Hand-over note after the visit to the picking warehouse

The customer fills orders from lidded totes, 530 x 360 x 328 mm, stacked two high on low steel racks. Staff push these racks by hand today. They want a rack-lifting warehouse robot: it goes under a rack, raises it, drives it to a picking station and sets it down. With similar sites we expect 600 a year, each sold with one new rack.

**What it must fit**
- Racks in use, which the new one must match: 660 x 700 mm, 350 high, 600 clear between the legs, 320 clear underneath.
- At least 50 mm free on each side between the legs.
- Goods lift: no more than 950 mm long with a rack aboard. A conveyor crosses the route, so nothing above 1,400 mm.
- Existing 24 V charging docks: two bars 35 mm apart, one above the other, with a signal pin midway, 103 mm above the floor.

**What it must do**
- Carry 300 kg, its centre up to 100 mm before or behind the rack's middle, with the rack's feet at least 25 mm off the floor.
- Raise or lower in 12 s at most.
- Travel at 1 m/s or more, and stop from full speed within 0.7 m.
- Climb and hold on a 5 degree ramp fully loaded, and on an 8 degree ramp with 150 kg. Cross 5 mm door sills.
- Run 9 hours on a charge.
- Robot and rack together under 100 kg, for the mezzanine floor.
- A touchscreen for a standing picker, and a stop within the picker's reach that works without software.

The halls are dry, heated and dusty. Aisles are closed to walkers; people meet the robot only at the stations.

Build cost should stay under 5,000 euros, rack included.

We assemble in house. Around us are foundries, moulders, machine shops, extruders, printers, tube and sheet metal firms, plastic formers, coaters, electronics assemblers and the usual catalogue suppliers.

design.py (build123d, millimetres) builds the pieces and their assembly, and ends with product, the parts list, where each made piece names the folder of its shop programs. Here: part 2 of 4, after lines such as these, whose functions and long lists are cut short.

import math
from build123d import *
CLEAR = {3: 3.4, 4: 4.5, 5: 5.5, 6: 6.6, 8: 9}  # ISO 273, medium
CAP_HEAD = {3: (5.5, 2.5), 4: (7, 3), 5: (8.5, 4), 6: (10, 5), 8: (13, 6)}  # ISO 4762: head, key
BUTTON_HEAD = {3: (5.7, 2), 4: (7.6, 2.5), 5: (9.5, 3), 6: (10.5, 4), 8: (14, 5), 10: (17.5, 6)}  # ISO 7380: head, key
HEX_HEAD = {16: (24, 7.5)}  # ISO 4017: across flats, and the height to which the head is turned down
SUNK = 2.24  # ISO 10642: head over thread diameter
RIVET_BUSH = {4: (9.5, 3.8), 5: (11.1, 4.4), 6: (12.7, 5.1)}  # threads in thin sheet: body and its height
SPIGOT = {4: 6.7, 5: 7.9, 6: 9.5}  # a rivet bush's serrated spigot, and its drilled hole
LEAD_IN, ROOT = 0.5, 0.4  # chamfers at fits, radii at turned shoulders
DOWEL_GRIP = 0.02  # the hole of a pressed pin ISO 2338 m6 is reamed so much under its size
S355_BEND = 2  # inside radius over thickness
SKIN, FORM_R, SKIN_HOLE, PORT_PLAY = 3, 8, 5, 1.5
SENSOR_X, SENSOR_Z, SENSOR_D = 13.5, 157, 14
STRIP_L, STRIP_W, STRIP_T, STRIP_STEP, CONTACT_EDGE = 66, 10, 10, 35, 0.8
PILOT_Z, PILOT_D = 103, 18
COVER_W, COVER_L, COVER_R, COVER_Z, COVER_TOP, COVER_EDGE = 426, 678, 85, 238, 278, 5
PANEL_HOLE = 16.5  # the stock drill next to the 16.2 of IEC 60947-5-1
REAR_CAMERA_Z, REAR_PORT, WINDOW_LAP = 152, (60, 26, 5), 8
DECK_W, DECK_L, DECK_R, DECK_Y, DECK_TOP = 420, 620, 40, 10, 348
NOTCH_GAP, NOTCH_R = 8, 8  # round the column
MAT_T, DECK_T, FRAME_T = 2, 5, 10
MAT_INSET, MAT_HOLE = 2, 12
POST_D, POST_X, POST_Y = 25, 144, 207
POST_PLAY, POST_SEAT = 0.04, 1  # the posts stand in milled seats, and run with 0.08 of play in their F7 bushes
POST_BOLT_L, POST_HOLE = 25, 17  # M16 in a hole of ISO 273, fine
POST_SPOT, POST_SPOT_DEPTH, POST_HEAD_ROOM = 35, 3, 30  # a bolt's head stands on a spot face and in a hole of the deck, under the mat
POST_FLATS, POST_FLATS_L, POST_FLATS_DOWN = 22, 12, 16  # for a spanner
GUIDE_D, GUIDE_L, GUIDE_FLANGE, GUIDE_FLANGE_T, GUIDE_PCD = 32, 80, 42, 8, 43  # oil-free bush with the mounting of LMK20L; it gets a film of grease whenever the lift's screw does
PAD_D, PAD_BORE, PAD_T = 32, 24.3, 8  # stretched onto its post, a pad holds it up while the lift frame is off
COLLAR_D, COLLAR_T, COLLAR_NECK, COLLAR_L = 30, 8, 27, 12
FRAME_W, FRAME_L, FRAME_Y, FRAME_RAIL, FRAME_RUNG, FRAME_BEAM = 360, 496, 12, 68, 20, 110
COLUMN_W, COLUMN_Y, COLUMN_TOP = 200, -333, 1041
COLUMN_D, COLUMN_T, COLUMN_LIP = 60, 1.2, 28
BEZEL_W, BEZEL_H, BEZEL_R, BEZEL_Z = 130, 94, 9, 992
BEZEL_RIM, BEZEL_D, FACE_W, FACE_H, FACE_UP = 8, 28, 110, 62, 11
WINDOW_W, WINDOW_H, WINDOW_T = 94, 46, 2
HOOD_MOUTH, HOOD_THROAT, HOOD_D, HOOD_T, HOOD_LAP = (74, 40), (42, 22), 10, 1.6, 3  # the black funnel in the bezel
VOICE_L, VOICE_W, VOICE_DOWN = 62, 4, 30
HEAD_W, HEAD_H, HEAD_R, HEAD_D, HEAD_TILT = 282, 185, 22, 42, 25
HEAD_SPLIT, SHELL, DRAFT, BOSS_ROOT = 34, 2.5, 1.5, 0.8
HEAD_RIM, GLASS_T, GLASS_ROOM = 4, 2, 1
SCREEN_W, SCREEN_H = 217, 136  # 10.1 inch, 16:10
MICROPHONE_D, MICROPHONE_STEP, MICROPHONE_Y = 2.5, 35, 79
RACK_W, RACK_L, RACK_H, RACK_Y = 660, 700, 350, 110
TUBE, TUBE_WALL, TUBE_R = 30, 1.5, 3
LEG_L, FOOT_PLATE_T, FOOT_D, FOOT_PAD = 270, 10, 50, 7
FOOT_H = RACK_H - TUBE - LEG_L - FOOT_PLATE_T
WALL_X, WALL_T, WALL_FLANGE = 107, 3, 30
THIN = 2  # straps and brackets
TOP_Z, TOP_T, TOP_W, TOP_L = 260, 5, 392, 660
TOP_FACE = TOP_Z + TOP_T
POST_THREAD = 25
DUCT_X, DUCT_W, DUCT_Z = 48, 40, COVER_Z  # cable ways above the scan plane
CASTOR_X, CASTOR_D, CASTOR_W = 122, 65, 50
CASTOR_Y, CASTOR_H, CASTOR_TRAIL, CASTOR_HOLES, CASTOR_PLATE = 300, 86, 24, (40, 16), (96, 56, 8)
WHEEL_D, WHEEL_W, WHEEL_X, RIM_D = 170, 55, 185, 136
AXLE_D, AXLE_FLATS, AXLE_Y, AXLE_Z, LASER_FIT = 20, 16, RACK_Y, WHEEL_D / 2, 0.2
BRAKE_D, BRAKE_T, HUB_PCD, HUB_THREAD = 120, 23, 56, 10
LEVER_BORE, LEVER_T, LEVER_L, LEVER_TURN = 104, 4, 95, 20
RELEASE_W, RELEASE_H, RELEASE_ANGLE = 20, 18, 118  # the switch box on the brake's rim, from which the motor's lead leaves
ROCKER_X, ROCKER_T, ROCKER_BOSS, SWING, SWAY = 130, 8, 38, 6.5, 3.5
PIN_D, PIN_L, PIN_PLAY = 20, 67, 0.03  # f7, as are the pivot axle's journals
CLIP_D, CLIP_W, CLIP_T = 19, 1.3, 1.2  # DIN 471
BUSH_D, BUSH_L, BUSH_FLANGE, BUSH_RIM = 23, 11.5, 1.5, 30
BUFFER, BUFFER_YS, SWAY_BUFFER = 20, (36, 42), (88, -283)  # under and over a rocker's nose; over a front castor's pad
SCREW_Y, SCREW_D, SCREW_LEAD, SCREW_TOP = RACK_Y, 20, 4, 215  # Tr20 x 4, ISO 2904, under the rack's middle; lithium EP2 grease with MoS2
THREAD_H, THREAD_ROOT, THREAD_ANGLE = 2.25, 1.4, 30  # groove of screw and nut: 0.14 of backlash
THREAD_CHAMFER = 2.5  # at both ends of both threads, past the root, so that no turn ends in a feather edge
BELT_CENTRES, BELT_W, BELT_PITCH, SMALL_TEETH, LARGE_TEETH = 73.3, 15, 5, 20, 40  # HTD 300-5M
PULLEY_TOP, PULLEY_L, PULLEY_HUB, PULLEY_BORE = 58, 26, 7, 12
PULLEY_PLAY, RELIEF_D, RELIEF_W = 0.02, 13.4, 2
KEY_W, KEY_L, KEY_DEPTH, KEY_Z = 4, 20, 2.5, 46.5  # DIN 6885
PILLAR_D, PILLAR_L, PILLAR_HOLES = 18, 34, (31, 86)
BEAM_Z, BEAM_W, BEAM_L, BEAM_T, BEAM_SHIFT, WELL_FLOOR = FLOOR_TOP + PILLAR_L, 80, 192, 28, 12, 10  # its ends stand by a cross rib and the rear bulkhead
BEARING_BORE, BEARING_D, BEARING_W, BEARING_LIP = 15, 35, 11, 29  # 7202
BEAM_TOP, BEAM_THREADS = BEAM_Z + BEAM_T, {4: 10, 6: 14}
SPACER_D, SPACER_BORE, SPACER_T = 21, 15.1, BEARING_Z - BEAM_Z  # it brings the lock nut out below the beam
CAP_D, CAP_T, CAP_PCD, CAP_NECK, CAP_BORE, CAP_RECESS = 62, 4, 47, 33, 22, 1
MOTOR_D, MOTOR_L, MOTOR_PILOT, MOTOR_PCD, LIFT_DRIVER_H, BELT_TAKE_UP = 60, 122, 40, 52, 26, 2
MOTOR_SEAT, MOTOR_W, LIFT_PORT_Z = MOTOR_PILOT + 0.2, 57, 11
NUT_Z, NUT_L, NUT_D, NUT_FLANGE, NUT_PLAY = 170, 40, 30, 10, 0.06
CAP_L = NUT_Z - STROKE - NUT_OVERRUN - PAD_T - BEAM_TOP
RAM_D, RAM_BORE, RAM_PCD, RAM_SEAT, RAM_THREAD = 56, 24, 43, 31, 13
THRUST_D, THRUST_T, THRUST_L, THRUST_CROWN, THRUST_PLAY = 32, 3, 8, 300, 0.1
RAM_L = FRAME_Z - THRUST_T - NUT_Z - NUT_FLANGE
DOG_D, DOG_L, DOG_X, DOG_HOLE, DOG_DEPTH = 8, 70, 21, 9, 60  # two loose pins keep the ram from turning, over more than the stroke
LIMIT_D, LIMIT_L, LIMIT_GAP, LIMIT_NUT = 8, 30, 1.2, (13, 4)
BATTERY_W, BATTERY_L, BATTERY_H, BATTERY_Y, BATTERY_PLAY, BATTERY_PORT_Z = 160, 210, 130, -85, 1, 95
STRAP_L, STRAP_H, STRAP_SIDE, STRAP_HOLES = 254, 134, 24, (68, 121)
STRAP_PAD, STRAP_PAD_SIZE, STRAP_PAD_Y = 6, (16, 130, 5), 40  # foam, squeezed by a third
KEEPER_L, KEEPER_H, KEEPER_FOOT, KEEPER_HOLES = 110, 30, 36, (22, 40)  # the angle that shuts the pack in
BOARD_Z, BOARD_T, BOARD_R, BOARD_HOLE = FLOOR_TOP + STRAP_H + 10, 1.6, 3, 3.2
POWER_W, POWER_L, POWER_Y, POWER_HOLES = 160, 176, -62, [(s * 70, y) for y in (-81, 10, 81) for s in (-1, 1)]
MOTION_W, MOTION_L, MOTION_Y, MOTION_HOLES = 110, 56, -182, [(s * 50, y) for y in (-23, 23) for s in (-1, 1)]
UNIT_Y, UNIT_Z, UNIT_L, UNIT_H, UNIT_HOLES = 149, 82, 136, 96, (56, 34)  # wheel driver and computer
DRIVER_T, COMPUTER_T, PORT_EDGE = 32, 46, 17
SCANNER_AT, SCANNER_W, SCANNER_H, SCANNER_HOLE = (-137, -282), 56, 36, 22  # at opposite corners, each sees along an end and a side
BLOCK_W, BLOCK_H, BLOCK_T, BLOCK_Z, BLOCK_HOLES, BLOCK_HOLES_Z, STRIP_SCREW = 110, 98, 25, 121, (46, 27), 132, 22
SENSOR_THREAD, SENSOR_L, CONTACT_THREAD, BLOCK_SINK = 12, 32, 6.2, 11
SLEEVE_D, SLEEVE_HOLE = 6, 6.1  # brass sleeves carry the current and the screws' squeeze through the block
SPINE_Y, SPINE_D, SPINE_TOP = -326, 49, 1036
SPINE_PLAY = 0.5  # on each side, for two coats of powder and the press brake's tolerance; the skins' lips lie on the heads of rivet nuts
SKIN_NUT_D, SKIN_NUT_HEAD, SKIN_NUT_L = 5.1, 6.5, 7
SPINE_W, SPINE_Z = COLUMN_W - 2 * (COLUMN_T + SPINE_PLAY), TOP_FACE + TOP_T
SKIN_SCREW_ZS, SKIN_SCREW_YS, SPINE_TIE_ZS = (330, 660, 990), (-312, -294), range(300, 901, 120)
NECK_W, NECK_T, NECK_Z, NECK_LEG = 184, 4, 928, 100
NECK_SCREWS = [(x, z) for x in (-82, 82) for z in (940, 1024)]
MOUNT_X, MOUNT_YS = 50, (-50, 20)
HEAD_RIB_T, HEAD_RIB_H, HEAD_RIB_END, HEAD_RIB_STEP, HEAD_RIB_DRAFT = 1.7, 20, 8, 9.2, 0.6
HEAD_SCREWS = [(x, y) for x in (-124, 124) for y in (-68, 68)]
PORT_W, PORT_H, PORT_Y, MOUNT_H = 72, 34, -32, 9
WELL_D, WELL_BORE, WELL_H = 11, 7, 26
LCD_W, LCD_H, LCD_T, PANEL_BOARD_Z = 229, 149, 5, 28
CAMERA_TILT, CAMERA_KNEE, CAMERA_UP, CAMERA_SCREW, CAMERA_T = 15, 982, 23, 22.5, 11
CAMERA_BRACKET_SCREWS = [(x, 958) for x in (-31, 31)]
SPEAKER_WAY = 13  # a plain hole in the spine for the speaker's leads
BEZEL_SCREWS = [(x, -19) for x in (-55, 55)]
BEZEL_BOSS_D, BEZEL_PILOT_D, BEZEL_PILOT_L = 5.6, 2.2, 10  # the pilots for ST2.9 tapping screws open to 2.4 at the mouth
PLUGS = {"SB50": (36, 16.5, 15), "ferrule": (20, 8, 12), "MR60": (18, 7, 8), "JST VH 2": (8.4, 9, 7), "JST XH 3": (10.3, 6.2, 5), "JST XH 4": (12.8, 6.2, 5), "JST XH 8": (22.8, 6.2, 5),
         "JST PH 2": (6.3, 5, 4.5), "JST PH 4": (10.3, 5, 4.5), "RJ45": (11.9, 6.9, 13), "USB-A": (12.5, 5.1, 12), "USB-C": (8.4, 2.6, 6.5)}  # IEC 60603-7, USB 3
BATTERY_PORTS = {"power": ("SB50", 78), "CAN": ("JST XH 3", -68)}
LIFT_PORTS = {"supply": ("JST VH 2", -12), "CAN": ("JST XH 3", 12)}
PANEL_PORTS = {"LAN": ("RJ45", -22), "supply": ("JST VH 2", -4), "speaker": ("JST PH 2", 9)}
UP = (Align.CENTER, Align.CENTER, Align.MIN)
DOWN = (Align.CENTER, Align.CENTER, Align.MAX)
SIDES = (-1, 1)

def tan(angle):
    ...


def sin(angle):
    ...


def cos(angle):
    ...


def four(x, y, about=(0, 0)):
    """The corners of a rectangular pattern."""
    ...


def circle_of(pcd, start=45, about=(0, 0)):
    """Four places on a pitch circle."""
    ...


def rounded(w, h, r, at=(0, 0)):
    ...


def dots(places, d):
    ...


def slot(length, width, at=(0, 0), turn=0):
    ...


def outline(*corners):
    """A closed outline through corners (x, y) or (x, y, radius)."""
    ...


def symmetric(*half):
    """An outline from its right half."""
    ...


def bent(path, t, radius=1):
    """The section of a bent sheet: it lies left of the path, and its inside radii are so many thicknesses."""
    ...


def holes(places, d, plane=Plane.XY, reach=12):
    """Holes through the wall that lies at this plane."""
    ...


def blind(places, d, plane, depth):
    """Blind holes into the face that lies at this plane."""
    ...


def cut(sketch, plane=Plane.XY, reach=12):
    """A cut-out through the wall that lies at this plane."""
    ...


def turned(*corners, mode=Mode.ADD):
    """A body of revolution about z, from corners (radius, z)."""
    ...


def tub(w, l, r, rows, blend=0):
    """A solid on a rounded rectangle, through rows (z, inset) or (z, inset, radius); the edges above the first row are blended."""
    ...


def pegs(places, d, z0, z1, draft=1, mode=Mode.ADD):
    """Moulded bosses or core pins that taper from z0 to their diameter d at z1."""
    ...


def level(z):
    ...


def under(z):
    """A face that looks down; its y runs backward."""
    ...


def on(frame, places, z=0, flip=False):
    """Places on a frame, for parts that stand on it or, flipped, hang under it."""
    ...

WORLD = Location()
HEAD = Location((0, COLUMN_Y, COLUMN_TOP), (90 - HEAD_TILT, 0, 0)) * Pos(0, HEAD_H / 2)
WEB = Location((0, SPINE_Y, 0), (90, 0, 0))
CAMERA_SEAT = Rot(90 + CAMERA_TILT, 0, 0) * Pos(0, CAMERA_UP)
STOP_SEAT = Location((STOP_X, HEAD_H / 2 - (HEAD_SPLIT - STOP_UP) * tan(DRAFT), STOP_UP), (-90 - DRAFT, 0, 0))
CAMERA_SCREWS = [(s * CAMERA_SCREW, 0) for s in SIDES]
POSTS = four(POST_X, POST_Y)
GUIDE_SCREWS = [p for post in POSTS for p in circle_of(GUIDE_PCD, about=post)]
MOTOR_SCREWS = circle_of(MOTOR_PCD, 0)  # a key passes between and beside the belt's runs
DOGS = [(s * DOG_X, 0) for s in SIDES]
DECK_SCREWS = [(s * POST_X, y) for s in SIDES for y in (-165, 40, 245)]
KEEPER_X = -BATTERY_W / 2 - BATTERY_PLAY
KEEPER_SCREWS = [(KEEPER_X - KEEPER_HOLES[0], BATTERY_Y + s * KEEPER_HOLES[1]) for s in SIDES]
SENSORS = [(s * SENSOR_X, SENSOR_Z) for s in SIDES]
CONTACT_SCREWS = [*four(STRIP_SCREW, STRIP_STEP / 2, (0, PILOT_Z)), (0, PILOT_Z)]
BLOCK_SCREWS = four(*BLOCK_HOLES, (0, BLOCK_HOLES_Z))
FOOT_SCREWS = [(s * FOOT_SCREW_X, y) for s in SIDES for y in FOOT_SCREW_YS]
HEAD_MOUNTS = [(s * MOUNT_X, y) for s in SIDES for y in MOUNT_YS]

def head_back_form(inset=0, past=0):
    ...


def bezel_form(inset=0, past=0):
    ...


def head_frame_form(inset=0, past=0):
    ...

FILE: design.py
def make_pillar():
    r = PILLAR_D / 2
    with BuildPart() as pillar:
        turned((CLEAR[6] / 2, 0), (r, 0), (r, PILLAR_L - LEAD_IN), (r - LEAD_IN, PILLAR_L), (CLEAR[6] / 2, PILLAR_L))
    return pillar.part


def make_bearing_cap():
    """It clamps the outer rings, and its neck carries the nut's stop."""
    bore, lip, neck = CAP_BORE / 2, BEARING_LIP / 2, CAP_NECK / 2
    with BuildPart() as cap:
        turned((lip, 0), (CAP_D / 2, 0), (CAP_D / 2, CAP_T), (neck, CAP_T, ROOT), (neck, CAP_L), (bore, CAP_L), (bore, CAP_RECESS), (lip, CAP_RECESS, ROOT))
        holes(circle_of(CAP_PCD), CLEAR[4])
    return cap.part


def make_nut_pad():
    with BuildPart() as pad:
        Cylinder(PAD_D / 2, PAD_T, align=UP)
        Hole(CAP_BORE / 2)
    return pad.part


def make_bearing_spacer():
    with BuildPart() as spacer:
        Cylinder(SPACER_D / 2, SPACER_T, align=UP)
        Hole(SPACER_BORE / 2)
    return spacer.part


def screw_stations():
    """Heights on the lead screw from its bearing shoulder: lower end, pulley shoulder, journal's end, collar's top, thread's start, top."""
    return PULLEY_TOP - PULLEY_L + 3 - BEAM_TOP, PULLEY_TOP - BEAM_TOP, -2 * BEARING_W - SPACER_T / 2, 8, 20, SCREW_TOP - BEAM_TOP


def trapezoidal_groove(crest, way, low, high):
    """Cuts a right-handed groove from the radius of the crest, inward (-1) or outward (1); it crosses +x at z = low."""
    root, mouth = crest + way * THREAD_H, crest - way * ROOT
    wide = THREAD_ROOT / 2 + (THREAD_H + ROOT) * tan(THREAD_ANGLE / 2)
    section = Plane.XZ * outline((root, -THREAD_ROOT / 2), (mouth, -wide), (mouth, wide), (root, THREAD_ROOT / 2))
    with BuildLine(mode=Mode.PRIVATE) as path:
        Helix(SCREW_LEAD, SCREW_LEAD, crest)
    turn = sweep(section, path.line, is_frenet=True, mode=Mode.PRIVATE)
    for k in range(math.ceil((high - low) / SCREW_LEAD)):
        add(Pos(0, 0, low + k * SCREW_LEAD) * turn, mode=Mode.SUBTRACT, clean=False)


def make_lead_screw():
    end, pulley, journal, collar, start, top = screw_stations()
    r, seat, spigot = SCREW_D / 2, BEARING_BORE / 2, (PULLEY_BORE - PULLEY_PLAY) / 2
    with BuildPart() as screw:
        turned((0, end), (spigot - LEAD_IN, end), (spigot, end + LEAD_IN), (spigot, pulley), (seat - LEAD_IN, pulley), (seat, pulley + LEAD_IN),
               (seat, journal - RELIEF_W), (RELIEF_D / 2, journal - RELIEF_W), (RELIEF_D / 2, journal), (seat, journal), (seat, 0),
               (r, 0), (r, collar), (seat, collar), (seat, start), (r, start + THREAD_CHAMFER), (r, top - THREAD_CHAMFER), (r - THREAD_CHAMFER, top), (0, top))
        with BuildSketch(Plane.YZ.offset(PULLEY_BORE / 2)):
            with Locations((0, KEY_Z - BEAM_TOP)):
                SlotOverall(KEY_L, KEY_W, rotation=90)
        extrude(amount=-KEY_DEPTH, mode=Mode.SUBTRACT)
        trapezoidal_groove(r, -1, start - SCREW_LEAD, top + SCREW_LEAD / 2)
    return screw.part


def make_lift_nut():
    r, core = (NUT_D - NUT_PLAY) / 2, (SCREW_D - SCREW_LEAD) / 2
    with BuildPart() as nut:
        turned((core + THREAD_CHAMFER, 0), (RAM_D / 2, 0), (RAM_D / 2, NUT_FLANGE), (r, NUT_FLANGE, ROOT), (r, NUT_L - 1), (r - 1, NUT_L),
               (core + THREAD_CHAMFER, NUT_L), (core, NUT_L - THREAD_CHAMFER), (core, THREAD_CHAMFER))
        holes(circle_of(RAM_PCD), CLEAR[5])
        trapezoidal_groove(core, 1, -SCREW_LEAD, NUT_L + SCREW_LEAD / 2)
    return nut.part


def make_ram():
    r, seat, deep = RAM_D / 2, NUT_D / 2, RAM_SEAT
    with BuildPart() as ram:
        turned((seat + 1, 0), (r, 0), (r, RAM_L - 1), (r - 1, RAM_L), (RAM_BORE / 2, RAM_L), (RAM_BORE / 2, deep), (seat, deep, ROOT), (seat, 1))
        blind(circle_of(RAM_PCD), 5, under(0), RAM_THREAD)
        blind(DOGS, DOG_HOLE, level(RAM_L), DOG_DEPTH)
    return ram.part


THRUST_RIM = THRUST_T - THRUST_CROWN + math.sqrt(THRUST_CROWN ** 2 - THRUST_D ** 2 / 4)


def make_thrust_button():
    """The lift frame only lies on its crown: the screw takes no tilting moment, and cannot pull the deck down."""
    r, spigot = THRUST_D / 2, (RAM_BORE - THRUST_PLAY) / 2
    with BuildPart() as button:
        with BuildSketch(Plane.XZ):
            with BuildLine():
                Polyline((0, THRUST_T), (0, -THRUST_L), (spigot - 1, -THRUST_L), (spigot, 1 - THRUST_L), (spigot, 0), (r, 0), (r, THRUST_RIM))
                RadiusArc((0, THRUST_T), (r, THRUST_RIM), THRUST_CROWN)
            make_face()
        revolve(axis=Axis.Z)
    return button.part


def make_guide_post(length):
    """A hexagon bolt M16 of class 10.9, tightened to 215 N m on bare faces, holds it shut on its seat."""
    with BuildPart() as post:
        Cylinder((POST_D - POST_PLAY) / 2, length, align=UP)
        chamfer(post.edges().filter_by(GeomType.CIRCLE), LEAD_IN)
        with Locations(*[(s * (POST_FLATS + POST_D) / 2, 0, length - POST_FLATS_DOWN) for s in SIDES]):
            Box(POST_D, POST_D, POST_FLATS_L, mode=Mode.SUBTRACT)
        blind([(0, 0)], 16, level(length), POST_THREAD)
        blind([(0, 0)], 8, under(0), POST_THREAD)
    return post.part


def make_stop_collar():
    """Its neck meets the guide, and its rim is the limit sensors' target."""
    with BuildPart() as collar:
        turned((CLEAR[8] / 2, 0), (COLLAR_D / 2, 0), (COLLAR_D / 2, COLLAR_T), (COLLAR_NECK / 2, COLLAR_T, ROOT), (COLLAR_NECK / 2, COLLAR_L), (CLEAR[8] / 2, COLLAR_L))
    return collar.part


def make_deck_pad():
    with BuildPart() as pad:
        Cylinder(PAD_D / 2, PAD_T, align=UP)
        Hole(PAD_BORE / 2)
    return pad.part


def lift_frame_blank():
    """A ladder under the deck: a rail over the posts of each side, a wide beam over the ram, and an open bay over the battery."""
    with BuildPart() as frame:
        extrude(rounded(FRAME_W, FRAME_L, 15, (0, FRAME_Y)), amount=FRAME_T)
        for s in SIDES:
            cut(symmetric(*[(FRAME_W / 2 - FRAME_RAIL, y, 12) for y in (SCREW_Y + s * FRAME_BEAM / 2, FRAME_Y + s * (FRAME_L / 2 - FRAME_RUNG))]))
        holes(DECK_SCREWS, 5)
        holes(GUIDE_SCREWS, 9)  # for a key to the guides' screws
        holes(POSTS, POST_HOLE)
    return frame.part


def make_lift_frame():
    with BuildPart() as frame:
        add(lift_frame_blank())
        holes(POSTS, POST_D, reach=POST_SEAT)
        blind(POSTS, POST_SPOT, level(FRAME_T), POST_SPOT_DEPTH)
        holes(DOGS, DOG_D - DOWEL_GRIP, Plane((0, SCREW_Y, 0)))
    return frame.part


def deck_corners(inset=0):
    """The deck reaches forward on both sides of the column."""
    x, y = DECK_W / 2 - inset, DECK_L / 2 - inset
    notch_x, notch_y = COLUMN_W / 2 + NOTCH_GAP + inset, COLUMN_Y + COLUMN_D + NOTCH_GAP + inset - DECK_Y
    half = [(notch_x, notch_y, NOTCH_R + inset), (notch_x, -y, NOTCH_R - inset), (x, -y, DECK_R - inset), (x, y, DECK_R - inset)]
    return half + [(-across, along, r) for across, along, r in reversed(half)]


def make_deck():
    with BuildPart() as deck:
        extrude(outline(*deck_corners()), amount=DECK_T)
        holes([(x, y - DECK_Y) for x, y in POSTS], POST_HEAD_ROOM)
        with Locations(*on(Pos(0, -DECK_Y), DECK_SCREWS, DECK_T)):
            CounterSinkHole(CLEAR[5] / 2, SUNK * 5 / 2, counter_sink_angle=90)
    return deck.part


def make_deck_mat():
    with BuildPart() as mat:
        extrude(outline(*deck_corners(MAT_INSET)), amount=MAT_T)
        holes([(x, y - DECK_Y) for x, y in DECK_SCREWS], MAT_HOLE)
    return mat.part


# ---------------------------------------------------------------- battery strap, boards and charging contacts
BOARD_SCREWS = [(x, middle + y) for middle, pattern in ((POWER_Y, POWER_HOLES), (MOTION_Y, MOTION_HOLES)) for x, y in pattern]


def make_battery_strap():
    """An angle from rib to rib, which carries the boards; the pack slides in under it, up to its flange. Its origin is under the pack's middle."""
    x, low, top = BATTERY_W / 2 + BATTERY_PLAY, STRAP_H - STRAP_SIDE, level(STRAP_H)
    with BuildPart() as strap:
        extrude(Plane.XZ * bent([(-x, STRAP_H), (x, STRAP_H), (x, low)], THIN), amount=STRAP_L / 2, both=True)
        holes(four(*STRAP_HOLES), CLEAR[5], top)
        holes([(x, y - BATTERY_Y) for x, y in BOARD_SCREWS], 4.2, top)
    return strap.part


def make_battery_keeper():
    """Its origin is the heel of the bend."""
    with BuildPart() as keeper:
        extrude(Plane.XZ * bent([(-KEEPER_FOOT, 0), (0, 0), (0, KEEPER_H)], WALL_T), amount=KEEPER_L / 2, both=True)
        holes([(x - KEEPER_X, y - BATTERY_Y) for x, y in KEEPER_SCREWS], CLEAR[5])
    return keeper.part


def make_battery_pad():
    with BuildPart() as pad:
        extrude(rounded(*STRAP_PAD_SIZE), amount=STRAP_PAD)
    return pad.part


def bare_board(w, l, pattern):
    with BuildPart() as board:
        extrude(rounded(w, l, BOARD_R), amount=BOARD_T)
        holes(pattern, BOARD_HOLE)
    return board.part


def make_power_board():
    return bare_board(POWER_W, POWER_L, POWER_HOLES)


def make_motion_board():
    return bare_board(MOTION_W, MOTION_L, MOTION_HOLES)


def make_contact_block():
    face = Plane((0, -BLOCK_Z, BLOCK_T))
    with BuildPart() as block:
        extrude(rounded(BLOCK_W, BLOCK_H, 6), amount=BLOCK_T)
        holes(CONTACT_SCREWS, SLEEVE_HOLE, face, BLOCK_T)
        holes(SENSORS, SENSOR_THREAD, face, BLOCK_T)
        holes(BLOCK_SCREWS, CLEAR[5], face, BLOCK_T)
        blind(BLOCK_SCREWS, 10, face, BLOCK_SINK)
    return block.part


def strip_outline():
    return slot(STRIP_L, STRIP_W)


def make_charging_strip():
    with BuildPart() as strip:
        extrude(strip_outline(), amount=STRIP_T)
        chamfer(strip.edges().group_by(Axis.Z)[-1], CONTACT_EDGE)
        blind([(s * STRIP_SCREW, 0) for s in SIDES], 4, under(0), CONTACT_THREAD)
    return strip.part


def make_pilot_contact():
    with BuildPart() as pilot:
        Cylinder(PILOT_D / 2, STRIP_T, align=UP)
        chamfer(pilot.edges().group_by(Axis.Z)[-1], CONTACT_EDGE)
        blind([(0, 0)], 4, under(0), CONTACT_THREAD)
    return pilot.part


# ---------------------------------------------------------------- column
def make_column_foot():
    """Its origin lies under the front of the spine's web."""
    with BuildPart() as foot:
        extrude(rounded(212, 86, 6, (0, 39)), amount=TOP_T)
        cut(rounded(DUCT_W, 50, 8, (-DUCT_X, 29)))
        holes([(x, y - SPINE_Y) for x, y in FOOT_SCREWS], CLEAR[8])
    return foot.part


def make_spine():
    x = SPINE_W / 2
    web = Plane((0, 0, -SPINE_Z), (1, 0, 0), (0, -1, 0))
    with BuildPart() as spine:
        extrude(bent([(-x, SPINE_D), (-x, 0), (x, 0), (x, SPINE_D)], THIN, S355_BEND), amount=SPINE_TOP - SPINE_Z)
        for low, high in zip(SPINE_TIE_ZS, SPINE_TIE_ZS[1:]):
            cut(rounded(130, high - low - 56, 20, (0, (low + high) / 2)), web)
        holes([(s * 5 - DUCT_X, z) for z in SPINE_TIE_ZS for s in SIDES], 4.5, web)
        cut(rounded(40, 32, 6, (0, CAMERA_KNEE + CAMERA_UP)), web)
        holes([(0, BEZEL_Z - VOICE_DOWN)], SPEAKER_WAY, web)
        holes(CAMERA_BRACKET_SCREWS, CLEAR[4], web)
        holes(NECK_SCREWS, SPIGOT[5], web)
        holes([(y - SPINE_Y, z - SPINE_Z) for y in SKIN_SCREW_YS for z in SKIN_SCREW_ZS], SKIN_NUT_D, Plane.YZ, COLUMN_W)
    return spine.part


def under_head(y):
    """How high the column's side may reach, y behind its front."""
    return COLUMN_TOP - COVER_TOP + y / tan(HEAD_TILT) - 1.5


def make_column_front():
    x, high = COLUMN_W / 2, COLUMN_TOP - COVER_TOP
    face = Plane((0, 0, BEZEL_Z - COVER_TOP), (1, 0, 0), (0, -1, 0))
    with BuildPart() as skin:
        extrude(bent([(-x, COLUMN_LIP), (-x, 0), (x, 0), (x, COLUMN_LIP)], COLUMN_T), amount=under_head(COLUMN_LIP))
        cut(outline((-1, high), (3, high), (COLUMN_LIP, under_head(COLUMN_LIP)), (-1, under_head(COLUMN_LIP))), Plane.YZ, COLUMN_W)
        cut(rounded(98, 72, 5, (0, -4)), face)
        holes(BEZEL_SCREWS, CLEAR[3], face)
        holes([(SKIN_SCREW_YS[0] - COLUMN_Y, z - COVER_TOP) for z in SKIN_SCREW_ZS], CLEAR[3], Plane.YZ, COLUMN_W)
    return skin.part


def make_column_back():
    """It shares its origin with the column's front."""
    x, seam, top = COLUMN_W / 2, COLUMN_LIP + 0.5, under_head(COLUMN_D - 3)
    with BuildPart() as skin:
        extrude(bent([(x, seam), (x, COLUMN_D), (-x, COLUMN_D), (-x, seam)], COLUMN_T), amount=top)
        cut(outline((seam, under_head(seam)), (COLUMN_D - 3, top), (seam, top)), Plane.YZ, COLUMN_W)
        holes([(SKIN_SCREW_YS[1] - COLUMN_Y, z - COVER_TOP) for z in SKIN_SCREW_ZS], CLEAR[3], Plane.YZ, COLUMN_W)
    return skin.part


def make_head_bracket():
    """Its origin is its lower edge, on the back of the spine's web."""
    behind = SPINE_Y + THIN - COLUMN_Y
    knee = COLUMN_TOP + behind / tan(HEAD_TILT) - NECK_Z
    origin = Pos(0, SPINE_Y + THIN, NECK_Z).inverse()
    with BuildPart() as bracket:
        extrude(Plane.YZ * bent([(NECK_LEG * sin(HEAD_TILT), knee + NECK_LEG * cos(HEAD_TILT)), (0, knee), (0, 0)], NECK_T, S355_BEND), amount=NECK_W / 2, both=True)
        cut(rounded(120, 88, 15, (0, NECK_Z)), Plane(origin * WEB))  # clears the camera bracket's screws and the speaker's lead
        holes(NECK_SCREWS, CLEAR[5], Plane(origin * WEB))
        cut(rounded(40, 36, 6, (0, CAMERA_KNEE + CAMERA_UP)), Plane(origin * WEB))
        holes(HEAD_MOUNTS, CLEAR[4], Plane(origin * HEAD))
        cut(rounded(PORT_W + 6, PORT_H + 6, 8, (0, PORT_Y)), Plane(origin * HEAD))
    return bracket.part


def make_camera_bracket():
    """Its origin is the knee, on the front of the spine's web."""
    leg, web = CAMERA_UP + 12, Plane((0, 0, -CAMERA_KNEE), (1, 0, 0), (0, -1, 0))
    with BuildPart() as bracket:
        extrude(Plane.YZ * bent([(0, -34), (0, 0), (-leg * sin(CAMERA_TILT), leg * cos(CAMERA_TILT))], THIN), amount=40, both=True)
        holes(CAMERA_BRACKET_SCREWS, SPIGOT[4], web)
        holes([(0, BEZEL_Z - VOICE_DOWN)], 9, web)
        holes(CAMERA_SCREWS, CLEAR[3], Plane(CAMERA_SEAT))
        cut(rounded(20, 12, 3), Plane(CAMERA_SEAT))
    return bracket.part


def make_bezel():
    with BuildPart() as posts:
        pegs(BEZEL_SCREWS, BEZEL_BOSS_D, BEZEL_D, 0, 0.6)
        add(bezel_form(SHELL / 2, 1), mode=Mode.INTERSECT)
    with BuildPart() as bezel:
        add(bezel_form())
        add(bezel_form(SHELL, 1), mode=Mode.SUBTRACT)
        add(posts.part)
        pegs(BEZEL_SCREWS, BEZEL_PILOT_D, 0, BEZEL_PILOT_L, 0.6, Mode.SUBTRACT)
        with Locations((0, FACE_UP)):
            add(tub(WINDOW_W, WINDOW_H, 5, [(BEZEL_D - SHELL - 0.5, 0), (BEZEL_D + 1, -0.2)]), mode=Mode.SUBTRACT)
        add(voice_slot(), mode=Mode.SUBTRACT)
    return bezel.part


def voice_slot():
    return Pos(0, -VOICE_DOWN) * tub(VOICE_L, VOICE_W, 1.8, [(BEZEL_RIM, 0.2), (BEZEL_D, -0.2)])


def hood_funnel(wall=0):
    """The room inside the hood, from its mouth at z = 0, widened by so much of a wall."""
    wider = [2 * wall * math.hypot(1, (mouth - throat) / 2 / HOOD_D) for mouth, throat in zip(HOOD_MOUTH, HOOD_THROAT)]
    with BuildPart(mode=Mode.PRIVATE) as funnel:
        loft([level(z) * rounded(w + wider[0], h + wider[1], 3 + wall) for z, (w, h) in ((0, HOOD_MOUTH), (HOOD_D, HOOD_THROAT))], ruled=True)
    return funnel.part


def make_camera_hood():
    """Glued behind the bezel's opening, it shades the lenses."""
    with BuildPart() as hood:
        extrude(rounded(WINDOW_W + 2 * HOOD_LAP, WINDOW_H + 2 * HOOD_LAP, 6), amount=HOOD_T, taper=2 * DRAFT)
        add(hood_funnel(HOOD_T))
        fillet(hood.faces().filter_by(Plane.XY).sort_by(Axis.Z)[1].inner_wires()[0].edges(), BOSS_ROOT)
        add(hood_funnel(), mode=Mode.SUBTRACT)
    return hood.part


def make_window():
    """Glued inside the skirt, before the rear camera."""
    w, h, r = REAR_PORT
    with BuildPart() as pane:
        extrude(rounded(w + 2 * WINDOW_LAP, h + 2 * WINDOW_LAP, r), amount=WINDOW_T)
    return pane.part


# ---------------------------------------------------------------- head
def head_ring(outer, inner):
    """A band along the head's outline, between two insets."""
    with BuildSketch(mode=Mode.PRIVATE) as band:
        RectangleRounded(HEAD_W - 2 * outer, HEAD_H - 2 * outer, HEAD_R - outer)
        RectangleRounded(HEAD_W - 2 * inner, HEAD_H - 2 * inner, HEAD_R - inner, mode=Mode.SUBTRACT)
    return band.sketch


def boss_roots(shell, z):
    return shell.edges().filter_by_position(Axis.Z, z - 0.01, z + 0.01).filter_by(lambda e: e.is_closed)


def head_ribs():
    """A pair beside each row of mounts, from wall to wall, deepest at the upper mount."""
    section = symmetric((HEAD_RIB_T / 2, 0), (HEAD_RIB_T / 2 - HEAD_RIB_H * tan(HEAD_RIB_DRAFT), HEAD_RIB_H))
    y, peak = HEAD_H / 2, MOUNT_YS[1]
    with BuildPart(mode=Mode.PRIVATE) as ribs:
        for x in (s * MOUNT_X + t * HEAD_RIB_STEP / 2 for s in SIDES for t in SIDES):
            extrude(Plane.XZ * Pos(x, 0) * section, amount=y, both=True)
        side = outline((-y, 0), (y, 0), (y, HEAD_RIB_END), (peak + 10, HEAD_RIB_H), (peak - 10, HEAD_RIB_H), (-y, HEAD_RIB_END))
        extrude(Plane.YZ * side, amount=HEAD_W, both=True, mode=Mode.INTERSECT)
        add(head_back_form(SHELL / 2, 1), mode=Mode.INTERSECT)
    return ribs.part

def head_back_moulding():
    with BuildPart() as shell:
        add(head_back_form())
        add(head_back_form(SHELL, 1), mode=Mode.SUBTRACT)
        extrude(level(HEAD_SPLIT) * head_ring(1.5, SHELL), amount=1.8)  # the lip that locates the frame
        pegs(HEAD_SCREWS, WELL_D, 1, WELL_H)
        pegs(HEAD_SCREWS, WELL_BORE, 0, WELL_H - SHELL, mode=Mode.SUBTRACT)
        holes(HEAD_SCREWS, CLEAR[3], level(WELL_H))
        pegs(HEAD_MOUNTS, 10, 1, MOUNT_H)
        fillet(boss_roots(shell, SHELL), BOSS_ROOT)
        add(head_ribs())
        holes(HEAD_MOUNTS, 5)
        cut(rounded(PORT_W, PORT_H, 6, (0, PORT_Y)))
    return shell.part


def make_head_back():
    with BuildPart() as shell:
        add(head_back_moulding())
        holes([(0, 0)], PANEL_HOLE, Plane(STOP_SEAT), 5)
    return shell.part


def make_head_frame():
    seat = HEAD_D - GLASS_T
    with BuildPart() as frame:
        add(head_frame_form())
        add(tub(HEAD_W, HEAD_H, HEAD_R, [(HEAD_SPLIT - 1, SHELL), (seat - SHELL, SHELL + 0.15)], BOSS_ROOT), mode=Mode.SUBTRACT)
        extrude(level(HEAD_SPLIT) * head_ring(1.2, 2 * SHELL), amount=2, mode=Mode.SUBTRACT)
        extrude(level(seat) * rounded(HEAD_W - 2 * HEAD_RIM, HEAD_H - 2 * HEAD_RIM, HEAD_R - HEAD_RIM), amount=GLASS_T, mode=Mode.SUBTRACT)
        cut(rounded(LCD_W + 2, LCD_H + 2, 2), level(seat))
        pegs(HEAD_SCREWS, 8, seat - 1, WELL_H)
        fillet(boss_roots(frame, seat - SHELL), BOSS_ROOT)
        blind(HEAD_SCREWS, 4, under(WELL_H), 7)
        pegs(HEAD_SCREWS, 3.4, WELL_H, seat - 1.8, mode=Mode.SUBTRACT)
    return frame.part


# ---------------------------------------------------------------- rack
def rack_tube(length, mitred=False):
    """Square tube along x; a mitred one is longest on its -y side."""
    with BuildPart() as tube:
        with BuildSketch(Plane.YZ):
            RectangleRounded(TUBE, TUBE, TUBE_R)
            RectangleRounded(TUBE - 2 * TUBE_WALL, TUBE - 2 * TUBE_WALL, TUBE_R - TUBE_WALL, mode=Mode.SUBTRACT)
        extrude(amount=length / 2, both=True)
        if mitred:
            extrude(symmetric((length / 2 + 1, -TUBE / 2 - 1), (length / 2 - TUBE - 1, TUBE / 2 + 1)), amount=TUBE, both=True, mode=Mode.INTERSECT)
    return tube.part


def make_rack_end():
    return rack_tube(RACK_W, mitred=True)


def make_rack_side():
    return rack_tube(RACK_L, mitred=True)


def make_rack_cross():
    return rack_tube(RACK_W - 2 * TUBE)


def make_rack_bearer():
    return rack_tube((RACK_L - 3 * TUBE) / 2)


def make_rack_rail():
    return rack_tube(RACK_L - 2 * TUBE)


def make_rack_leg():
    return rack_tube(LEG_L)


def make_foot_plate():
    with BuildPart() as plate:
        extrude(rounded(TUBE, TUBE, TUBE_R), amount=FOOT_PLATE_T)
        Hole(5)
    return plate.part


# ---------------------------------------------------------------- bought: fasteners
def hex_socket(key, top, depth):
    with BuildSketch(mode=Mode.PRIVATE) as socket:
        RegularPolygon(key / 2, 6, major_radius=False)
    extrude(level(top) * socket.sketch, amount=-depth, mode=Mode.SUBTRACT)


def shank(d, length):
    return [(0, -length), (0.4 * d, -length), (d / 2, 0.1 * d - length)]


def make_cap_screw(d, length):
    head, key = CAP_HEAD[d]
    with BuildPart() as screw:
        turned(*shank(d, length), (d / 2, 0), (head / 2, 0), (head / 2, 0.9 * d), (0.45 * head, d), (0, d))
        hex_socket(key, d, 0.55 * d)
    return screw.part


def make_button_screw(d, length):
    head, key = BUTTON_HEAD[d]
    with BuildPart() as screw:
        turned(*shank(d, length), (d / 2, 0), (head / 2, 0), (head / 2, 0.08 * d), (0.45 * head, 0.22 * d), (0.23 * head, 0.55 * d), (0, 0.55 * d))
        hex_socket(key, 0.55 * d, 0.33 * d)
    return screw.part


def make_sunk_screw(d, length):
    with BuildPart() as screw:
        turned(*shank(d, length), (d / 2, (1 - SUNK) * d / 2), (SUNK * d / 2, 0), (0, 0))
        hex_socket(BUTTON_HEAD[d][1], 0, 0.44 * d)
    return screw.part


def make_hex_bolt(d, length):
    flats, high = HEX_HEAD[d]
    with BuildPart() as bolt:
        with BuildSketch():
            RegularPolygon(flats / 2, 6, major_radius=False)
        extrude(amount=high)
        turned((0, 0), (0.6 * flats, 0), (0.6 * flats, high - 0.15 * flats * tan(30)), (0.45 * flats, high), (0, high), mode=Mode.INTERSECT)
        turned(*shank(d, length), (d / 2, 0), (0, 0))
    return bolt.part


def make_thumb_screw():
    with BuildPart() as screw:
        turned(*shank(5, 8), (2.5, 0), (5, 0), (5, 7.5), (9.5, 7.5), (10, 8), (10, 11), (9.5, 11.5), (0, 11.5))
        with Locations((0, 0, 9.5)), PolarLocations(10, 30):  # knurl
            Box(0.6, 0.6, 4, rotation=(0, 0, 45), mode=Mode.SUBTRACT)
    return screw.part


def make_tapping_screw():
    with BuildPart() as screw:
        turned((0, -9.5), (0.3, -9.5), (1.45, -7.2), (1.45, 0), (2.75, 0), (2.75, 1.4), (1.8, 2.4), (0, 2.4))
        with Locations((0, 0, 2.4)):
            Box(3, 0.6, 2.6, mode=Mode.SUBTRACT)
            Box(0.6, 3, 2.6, mode=Mode.SUBTRACT)
    return screw.part


def make_sleeve(d, bore, length, align=UP):
    """A spacer, insert, standoff or bearing ring."""
    with BuildPart() as sleeve:
        Cylinder(d / 2, length, align=align)
        Hole(bore / 2)
    return sleeve.part


def make_rivet_bush(d, t):
    """For a sheet t thick; z = 0 is the face from which the screw enters."""
    body, high = RIVET_BUSH[d]
    with BuildPart() as bush:
        turned((d / 2, 0), (SPIGOT[d] / 2, 0), (SPIGOT[d] / 2, -t), (body / 2, -t), (body / 2, LEAD_IN - t - high), (body / 2 - LEAD_IN, -t - high), (d / 2, -t - high))
    return bush.part


def make_skin_nut():
    """A blind rivet nut; z = 0 is the top of its head."""
    r, head = SKIN_NUT_D / 2, SKIN_NUT_HEAD / 2
    with BuildPart() as nut:  # without the bulge that the setting tool raises behind the sheet
        turned((0, 0), (head, 0), (head, -SPINE_PLAY), (r, -SPINE_PLAY), (r, -SKIN_NUT_L), (0, -SKIN_NUT_L))
        holes([(0, 0)], 3)
    return nut.part


def make_sensor_nut():
    with BuildPart() as nut:
        with BuildSketch():
            RegularPolygon(LIMIT_NUT[0] / 2, 6, major_radius=False)
        extrude(amount=LIMIT_NUT[1])
        Hole(LIMIT_D / 2)
    return nut.part


def make_dowel(d, length):
    with BuildPart() as dowel:
        Cylinder(d / 2, length, align=UP)
        chamfer(dowel.edges().filter_by(GeomType.CIRCLE), 0.1 * d)
    return dowel.part


def make_cover_standoff():
    high = COVER_TOP - SKIN - TOP_FACE
    with BuildPart() as standoff:
        with BuildSketch():
            RegularPolygon(3.5, 6, major_radius=False)
        extrude(amount=high)
        Cylinder(2, 6, align=DOWN)
        blind([(0, 0)], 4, level(high), 7)
    return standoff.part


def make_foot_nut():
    with BuildPart() as nut:
        with BuildSketch():
            RegularPolygon(8, 6, major_radius=False)
        extrude(amount=5)
        turned((5, 0), (8, 0), (9.3, 1), (9.3, 4), (8, 5), (5, 5), mode=Mode.INTERSECT)
    return nut.part


def make_circlip():
    with BuildPart() as clip:
        with BuildSketch():
            Circle(CLIP_D / 2 + 2)
            with Locations(*[(s * 2.6, CLIP_D / 2 + 1.6) for s in SIDES]):
                Circle(2)
                Circle(0.85, mode=Mode.SUBTRACT)
            Circle(CLIP_D / 2, mode=Mode.SUBTRACT)
            Rectangle(1.4, CLIP_D, align=(Align.CENTER, Align.MIN), mode=Mode.SUBTRACT)
        extrude(amount=CLIP_T)
    return clip.part


def make_key():
    with BuildPart() as key:
        with BuildSketch(Plane.YZ):
            SlotOverall(KEY_L, KEY_W, rotation=90)
        extrude(amount=KEY_W)
    return key.part


# ---------------------------------------------------------------- bought: running gear
def make_castor_plate():
    """The three parts of a castor hang from the top of this plate."""
    with BuildPart() as plate:
        extrude(rounded(*CASTOR_PLATE), amount=-4)
        turned((0, -4), (25, -4), (25, -9), (6, -9), (6, -15), (10, -15), (10, -17.5), (0, -17.5))  # upper race and king pin
        holes(four(*CASTOR_HOLES), CLEAR[6])
    return plate.part


def make_castor_fork():
    x, axle = CASTOR_W / 2 + 4, (-CASTOR_TRAIL, CASTOR_D / 2 - CASTOR_H)
    with BuildPart() as fork:
        extrude(Plane.XZ * bent([(x, -70), (x, -14), (-x, -14), (-x, -70)], 3), amount=45, both=True)
        extrude(Plane.YZ * outline((26, -13), (26, -26, 6), (axle[0] + 4, axle[1] - 11, 9), (axle[0] - 13, axle[1] - 8, 9), (-26, -13)), amount=x, both=True, mode=Mode.INTERSECT)
        turned((0, -9.05), (25, -9.05), (25, -14), (0, -14))  # lower race
        turned((0, -8), (6.05, -8), (6.05, -14.95), (10.5, -14.95), (10.5, -18), (0, -18), mode=Mode.SUBTRACT)
        extrude(Plane.YZ * dots([axle], 8), amount=x, both=True)
        with BuildSketch(Plane.YZ.offset(x), Plane.YZ.offset(-x - 4)):
            with Locations(axle):
                RegularPolygon(6.5, 6, major_radius=False)
        extrude(amount=4)
    return fork.part


def make_castor_wheel():
    r, w = CASTOR_D / 2, CASTOR_W / 2
    half = [(r - 4, 0.5), (r, 0.5), (r, w, 3), (r - 9, w), (r - 10, w - 3), (9, w - 3), (9, w + 0.9), (4.05, w + 0.9)]
    with BuildPart() as wheel:
        turned(*half, *[(c[0], -c[1], *c[2:]) for c in reversed(half)])
    return wheel.part


AXLE_SHOULDER = WHEEL_X - ROCKER_X - ROCKER_T / 2  # from the wheel's middle plane
AXLE_END, LEVER_Z = AXLE_SHOULDER + ROCKER_T + 1, AXLE_SHOULDER - 14


def make_hub_stator():
    """The axle points along z, toward the robot's middle."""
    with BuildPart() as stator:
        turned((0, -23), (12.5, -23), (12.5, -15), (56, -15), (56, 15), (12.5, 15), (12.5, AXLE_SHOULDER), (AXLE_D / 2, AXLE_SHOULDER), (AXLE_D / 2, AXLE_END - 1), (AXLE_D / 2 - 1, AXLE_END), (0, AXLE_END))
        with Locations(*[(0, s * (AXLE_FLATS / 2 + 2), AXLE_SHOULDER) for s in SIDES]):
            Box(AXLE_D, 4, AXLE_END, align=UP, mode=Mode.SUBTRACT)
    return stator.part


def make_hub_brake():
    """The brake's housing is fast on the axle, and its back is the motor's mounting flange."""
    r, groove, front = BRAKE_D / 2, LEVER_T / 2 + 0.1, AXLE_SHOULDER - BRAKE_T
    with BuildPart() as brake:
        turned((12.5, front), (r, front, 1), (r, LEVER_Z - groove), (LEVER_BORE / 2 - 0.05, LEVER_Z - groove), (LEVER_BORE / 2 - 0.05, LEVER_Z + groove), (r, LEVER_Z + groove), (r, AXLE_SHOULDER, 2), (12.5, AXLE_SHOULDER))
        blind(circle_of(HUB_PCD), 8, level(AXLE_SHOULDER), HUB_THREAD)
    return brake.part


def make_brake_lever():
    """The hand release: a cam ring with a detent, whose knob is reached under the skirt behind the tyre."""
    with BuildPart() as lever:
        with BuildSketch(level(LEVER_Z)):
            Circle(BRAKE_D / 2)
            SlotCenterPoint((LEVER_L / 2, 0), (LEVER_L, 0), 14)
            Circle(LEVER_BORE / 2, mode=Mode.SUBTRACT)
        extrude(amount=LEVER_T / 2, both=True)
        extrude(level(LEVER_Z) * dots([(LEVER_L, 0)], 12), amount=-45)
    return lever.part


def make_release_switch():
    """Its contact rides on the cam ring, and is forced open as soon as the lever leaves home; x runs outward through it."""
    with BuildPart() as box:
        extrude(level(AXLE_SHOULDER) * rounded(2 * RELEASE_H, RELEASE_W, 3, (BRAKE_D / 2, 0)), amount=2 - BRAKE_T)
        holes([(0, 0)], BRAKE_D, level(AXLE_SHOULDER), BRAKE_T)
        holes([(0, 0)], BRAKE_D + 1, level(LEVER_Z), LEVER_T / 2 + 0.5)
    return box.part


def make_hub_rotor():
    r, w = RIM_D / 2, WHEEL_W / 2
    with BuildPart() as rotor:
        turned((0, -w), (30, -w), (45, 3 - w), (r, 3 - w), (r, w - 3), (45, w - 3), (30, w), (12.55, w), (12.55, 15.1), (20, 15.1), (20, 19), (57, 19), (57, -19), (20, -19), (20, -15.1), (12.55, -15.1), (12.55, -24), (0, -24))
        with PolarLocations(62, 6):
            Cylinder(3.5, WHEEL_W - 2)  # heads of the cover screws
    return rotor.part


def make_tyre():
    r, w = WHEEL_D / 2, WHEEL_W / 2
    grooves = [p for z in (-12, 0, 12) for p in ((r, z - 1.5), (r - 2.5, z - 1), (r - 2.5, z + 1), (r, z + 1.5))]
    with BuildPart() as tyre:
        turned((RIM_D / 2, -w), (r, -w, 8), *grooves, (r, w, 8), (RIM_D / 2, w))
    return tyre.part


def make_pivot_bush():
    bore, outside = PIN_D / 2 + 0.02, BUSH_D / 2 + 0.02  # sold oversize for an H7 seat
    with BuildPart() as bush:
        turned((bore, BUSH_FLANGE, 1), (BUSH_RIM / 2, BUSH_FLANGE), (BUSH_RIM / 2, 0), (outside, 0), (outside, BUSH_FLANGE - BUSH_L), (bore, BUSH_FLANGE - BUSH_L))
    return bush.part


def make_buffer():
    with BuildPart() as buffer:
        turned((3, 0), (BUFFER / 2, 0), (BUFFER / 2, BUFFER), (0, BUFFER), (0, 8), (3, 8))
    return buffer.part


# ---------------------------------------------------------------- bought: lift
def sockets(ports, plane, across=True):
    """The mouths of a unit's sockets, in a row along the plane's x."""
    for plug, place in ports.values():
        w, h, deep = PLUGS[plug]
        extrude(plane * rounded(*((h, w) if across else (w, h)), 0.3, (place, 0)), amount=-deep, mode=Mode.SUBTRACT)
        if plug in ("ferrule", "SB50"):  # the wall between the two poles
            extrude(plane * rounded(*((h + 1, 3) if across else (3, h + 1)), 0.3, (place, 0)), amount=-deep)
        if plug == "SB50":  # its two contacts
            extrude(plane * dots([(place + s * w / 4, 0) for s in SIDES], 6), amount=-deep)


def make_lift_motor():
    with BuildPart() as motor:
        turned((0, 10), (PULLEY_BORE / 2 + 0.05, 10), (PULLEY_BORE / 2 + 0.05, -3), (MOTOR_PILOT / 2, -3), (MOTOR_PILOT / 2, 0), (MOTOR_D / 2, 0), (MOTOR_D / 2, 56), (0, 56))
        extrude(level(56) * rounded(MOTOR_W, MOTOR_W, 8), amount=MOTOR_L - 56)
        blind(MOTOR_SCREWS, 5, under(0), 10)
    return motor.part


def make_lift_driver():
    with BuildPart() as driver:
        extrude(rounded(MOTOR_W, MOTOR_W, 8), amount=LIFT_DRIVER_H)
        with Locations((0, 0, LIFT_DRIVER_H)):
            with GridLocations(7, 0, 6, 1):
                Box(3.5, 60, 8, mode=Mode.SUBTRACT)
        sockets(LIFT_PORTS, Plane((MOTOR_W / 2, 0, LIFT_PORT_Z), (0, 1, 0), (1, 0, 0)), across=False)
    return driver.part


def make_motor_shaft():
    flange = BEAM_Z + WELL_FLOOR
    with BuildPart() as shaft:
        with Locations((0, 0, 9.9)):
            Cylinder(PULLEY_BORE / 2 - 0.01, flange - PULLEY_TOP + PULLEY_L + 9, align=DOWN)
        with Locations((PULLEY_BORE / 2 - KEY_DEPTH, 0, KEY_Z - flange)):
            add(make_key(), mode=Mode.SUBTRACT)
    return shaft.part


def tip_radius(teeth):
    return teeth * BELT_PITCH / math.pi / 2 - 0.57  # HTD 5M


def make_pulley(teeth, hub):
    """The hub's end is at z = 0, and the teeth hang below it."""
    r = tip_radius(teeth)
    with BuildPart() as pulley:
        with BuildSketch(level(-PULLEY_HUB)):
            Circle(r)
            with PolarLocations(r - 0.6, teeth):
                Circle(1.55, mode=Mode.SUBTRACT)
        extrude(amount=PULLEY_HUB - PULLEY_L)
        with Locations((0, 0, -PULLEY_HUB), (0, 0, 1.5 - PULLEY_L)):
            Cylinder(r + 3, 1.5, align=DOWN)
        Cylinder(hub / 2, PULLEY_HUB, align=DOWN)
        Hole(PULLEY_BORE / 2)
        Box(PULLEY_BORE / 2 + 1.8, KEY_W, 2 * PULLEY_L, align=(Align.MIN, Align.CENTER, Align.CENTER), mode=Mode.SUBTRACT)
        blind([(0, -PULLEY_HUB / 2)], 4, Plane.YZ.offset(hub / 2), hub / 2)
    return pulley.part


def make_set_screw():
    with BuildPart() as screw:
        turned(*shank(4, 6), (2, 0), (0, 0))
        hex_socket(2, 0, 2.5)
    return screw.part


def make_belt():
    lean = math.degrees(math.asin((tip_radius(LARGE_TEETH) - tip_radius(SMALL_TEETH)) / BELT_CENTRES))
    with BuildPart() as belt:
        with BuildSketch():
            for back, mode in ((1.7, Mode.ADD), (0, Mode.SUBTRACT)):
                large, small = tip_radius(LARGE_TEETH) + back, tip_radius(SMALL_TEETH) + back
                a, b = (large * cos(lean), large * sin(lean)), (small * cos(lean), BELT_CENTRES + small * sin(lean))
                with BuildLine():
                    Line(a, b)
                    ThreePointArc(b, (0, BELT_CENTRES + small), (-b[0], b[1]))
                    Line((-b[0], b[1]), (-a[0], a[1]))
                    ThreePointArc((-a[0], a[1]), (0, -large), a)
                make_face(mode=mode)
        extrude(amount=BELT_W)
    return belt.part


def make_lock_nut():
    with BuildPart() as nut:
        turned((BEARING_BORE / 2, 0), (10.5, 0), (12.5, -1.2), (12.5, -5), (BEARING_BORE / 2, -5))
        with PolarLocations(12.5, 4):
            Box(4, 4, 12, mode=Mode.SUBTRACT)
    return nut.part


def make_guide_bush(length):
    with BuildPart() as bushing:
        extrude(rounded(GUIDE_FLANGE, GUIDE_FLANGE, 5), amount=GUIDE_FLANGE_T)
        Cylinder(GUIDE_D / 2, length - GUIDE_FLANGE_T, align=DOWN)
        Hole(POST_D / 2 + 0.02)
        holes(circle_of(GUIDE_PCD), CLEAR[5])
        blind(circle_of(GUIDE_PCD), 9, level(GUIDE_FLANGE_T), 5)
    return bushing.part


def make_limit_sensor():
    """Its face is at z = 0."""
    with BuildPart() as sensor:
        Cylinder(LIMIT_D / 2, LIMIT_L, align=UP)
        chamfer(sensor.edges().filter_by(GeomType.CIRCLE), LEAD_IN)
    return sensor.part


# ---------------------------------------------------------------- bought: electrics
def make_battery():
    """Its handle and sockets face the door."""
    face = Plane((-BATTERY_W / 2, 0, BATTERY_PORT_Z), (0, 1, 0), (-1, 0, 0))
    with BuildPart() as pack:
        extrude(rounded(BATTERY_W, BATTERY_L, 6), amount=BATTERY_H)
        fillet(pack.edges().group_by(Axis.Z)[-1], 5)
        cut(rounded(100, 70, 12, (0, 20)), face, 26)  # a sunk carrying handle
        extrude(face * rounded(104, 18, 1, (0, 20)), amount=-7)
        sockets(BATTERY_PORTS, face, across=False)
    return pack.part


def make_wall_unit(thick, side, ports):
    """A finned case that hangs on the wall at x = 0, with its sockets on top."""
    with BuildPart() as unit:
        extrude(Plane.YZ * rounded(UNIT_L, UNIT_H, 3), amount=-side * thick)
        with Locations((-side * thick, 0)):
            with GridLocations(0, 10, 1, 12):
                Box(8, 6, UNIT_H, mode=Mode.SUBTRACT)
        extrude(Plane.YZ * dots(four(*UNIT_HOLES), 4), amount=-side * 8, mode=Mode.SUBTRACT)
        sockets(ports, Plane((-side * (thick - PORT_EDGE), 0, UNIT_H / 2), (0, 1, 0), (0, 0, 1)))
    return unit.part


def make_scanner():
    with BuildPart() as scanner:
        extrude(rounded(SCANNER_W, SCANNER_W, 10), amount=11)
        turned((0, 11), (26, 11), (24, SCANNER_H, 4), (0, SCANNER_H))
        blind(four(SCANNER_HOLE, SCANNER_HOLE), 3, under(0), 6)
        sockets({"data": ("JST PH 4", 0)}, under(0), across=False)
    return scanner.part


def make_edge_trim():
    """It sits on the lower edge of a cable way, along x."""
    with BuildPart() as trim:
        extrude(Plane.YZ * symmetric((THIN / 2, 0), (THIN / 2, -6), (THIN / 2 + 1.5, -6, 0.6), (THIN / 2 + 1.5, 1.5, 2)), amount=DUCT_W / 2 - 6, both=True)
    return trim.part


def make_dock_receiver():
    with BuildPart() as receiver:
        turned((0, -SENSOR_L), (SENSOR_THREAD / 2, -SENSOR_L), (SENSOR_THREAD / 2, 0), (SENSOR_D / 2, 0), (SENSOR_D / 2, 8, 1), (4.5, 8), (4.5, 6.5), (2, 7.8), (0, 8))
    return receiver.part


def make_depth_camera():
    with BuildPart() as camera:
        extrude(rounded(90, 25, 8), amount=CAMERA_T)
        blind([(-10, 0), (0, 0), (10, 0)], 7, level(CAMERA_T), 1.5)
        blind(CAMERA_SCREWS, 3, under(0), 6)
        sockets({"data": ("USB-C", 0)}, under(0), across=False)
    return camera.part


def make_speaker():
    with BuildPart() as speaker:
        extrude(rounded(44, 16, 3), amount=8)
        extrude(level(8) * rounded(38, 11, 5), amount=-1.5, mode=Mode.SUBTRACT)
    return speaker.part


def make_panel_front():
    """The touch panel's parts have their origin on the back of this front frame."""
    with BuildPart() as front:
        extrude(rounded(HEAD_W - 2 * HEAD_RIM - 0.6, HEAD_H - 2 * HEAD_RIM - 0.6, HEAD_R - HEAD_RIM - 0.3), amount=GLASS_T)
        Box(SCREEN_W + 2 * GLASS_ROOM, SCREEN_H + 2 * GLASS_ROOM, GLASS_T, align=UP, mode=Mode.SUBTRACT)
        with Locations((0, MICROPHONE_Y)), GridLocations(MICROPHONE_STEP, 0, 4, 1):
            Hole(MICROPHONE_D / 2)
    return front.part


def make_display():
    with BuildPart() as display:
        Box(SCREEN_W, SCREEN_H, GLASS_T, align=UP)
        Box(LCD_W, LCD_H, LCD_T, align=DOWN)
    return display.part


PANEL_MOUTH = PANEL_BOARD_Z - 15
AERIAL_X, AERIAL_L, AERIAL_T, AERIAL_PORT = 126, 46, 0.8, (52, 8)


def make_panel_board():
    """In the head's frame."""
    with BuildPart() as board:
        extrude(level(PANEL_BOARD_Z) * rounded(124, 84, 3, (0, -8)), amount=BOARD_T)
        extrude(level(PANEL_BOARD_Z) * dots(four(56, 36, (0, -8)), 6), amount=HEAD_D - GLASS_T - LCD_T - PANEL_BOARD_Z)
        extrude(level(PANEL_BOARD_Z) * rounded(34, 34, 1, (0, 10)), amount=-8)  # the processor's heat sink
        extrude(level(PANEL_BOARD_Z) * rounded(47, 17, 1, (-8, PORT_Y)), amount=PANEL_MOUTH - PANEL_BOARD_Z)
        sockets(PANEL_PORTS, Plane((0, PORT_Y, PANEL_MOUTH), (1, 0, 0), (0, 0, -1)), across=False)
    return board.part


def make_aerial():
    with BuildPart() as aerial:
        extrude(rounded(12, AERIAL_L, 1), amount=-AERIAL_T)
    return aerial.part


def make_stop_body():
    """The stop button's parts have their origin on the panel's front."""
    with BuildPart() as body:
        turned((0, -9.5), (8, -9.5), (8, 0), (10, 0), (10, 5, 1.2), (6.7, 5), (6.7, 0.2), (0, 0.2))
    return body.part


def make_stop_head():
    with BuildPart() as head:
        turned((0, 4.2), (6.55, 4.2), (6.55, 13), (15, 13, 1.5), (15, 25, 7), (0, 25))
    return head.part


def make_panel_nut():
    with BuildPart() as nut:
        Cylinder(10, 4, align=DOWN)
        with PolarLocations(10, 12):
            Hole(1)
        Hole(8)
    return nut.part


STOP_TABS, STOP_DEEP = four(4.4, 6.5), 34


def make_stop_contacts():
    with BuildPart() as contacts:
        extrude(level(-9.5) * rounded(20, 20, 2), amount=-6)
        extrude(level(-15.5) * rounded(17.6, 17.8, 1), amount=-12.5)
        with Locations(*on(WORLD, STOP_TABS, -STOP_DEEP)):
            Box(2.8, 0.5, 6, align=UP)
    return contacts.part


SWITCH_TABS = [(-4, 0), (4, 0)]


def make_power_switch():
    with BuildPart() as switch:
        turned((0, -28), (8, -28), (8, 0), (9.5, 0), (8.5, 2), (6.5, 2), (6.5, 1), (6, 1), (6, 2.5), (0, 2.5))
        with Locations(*on(WORLD, SWITCH_TABS, -STOP_DEEP)):
            Box(2.8, 0.5, 6, align=UP)
    return switch.part


# ---------------------------------------------------------------- bought: rack feet and totes
def make_rack_foot():
    """Its origin is on the ground under its pad."""
    r = FOOT_D / 2
    with BuildPart() as foot:
        turned((0, FOOT_PAD), (r, FOOT_PAD), (r, FOOT_PAD + 5, 2), (10, FOOT_H - 13, 3), (9, FOOT_H - 9), (5, FOOT_H - 9), (5, FOOT_H + 30), (0, FOOT_H + 30))
    return foot.part


def make_foot_pad():
    with BuildPart() as pad:
        turned((0, 0), (FOOT_D / 2, 0, 2), (FOOT_D / 2, FOOT_PAD), (0, FOOT_PAD))
    return pad.part
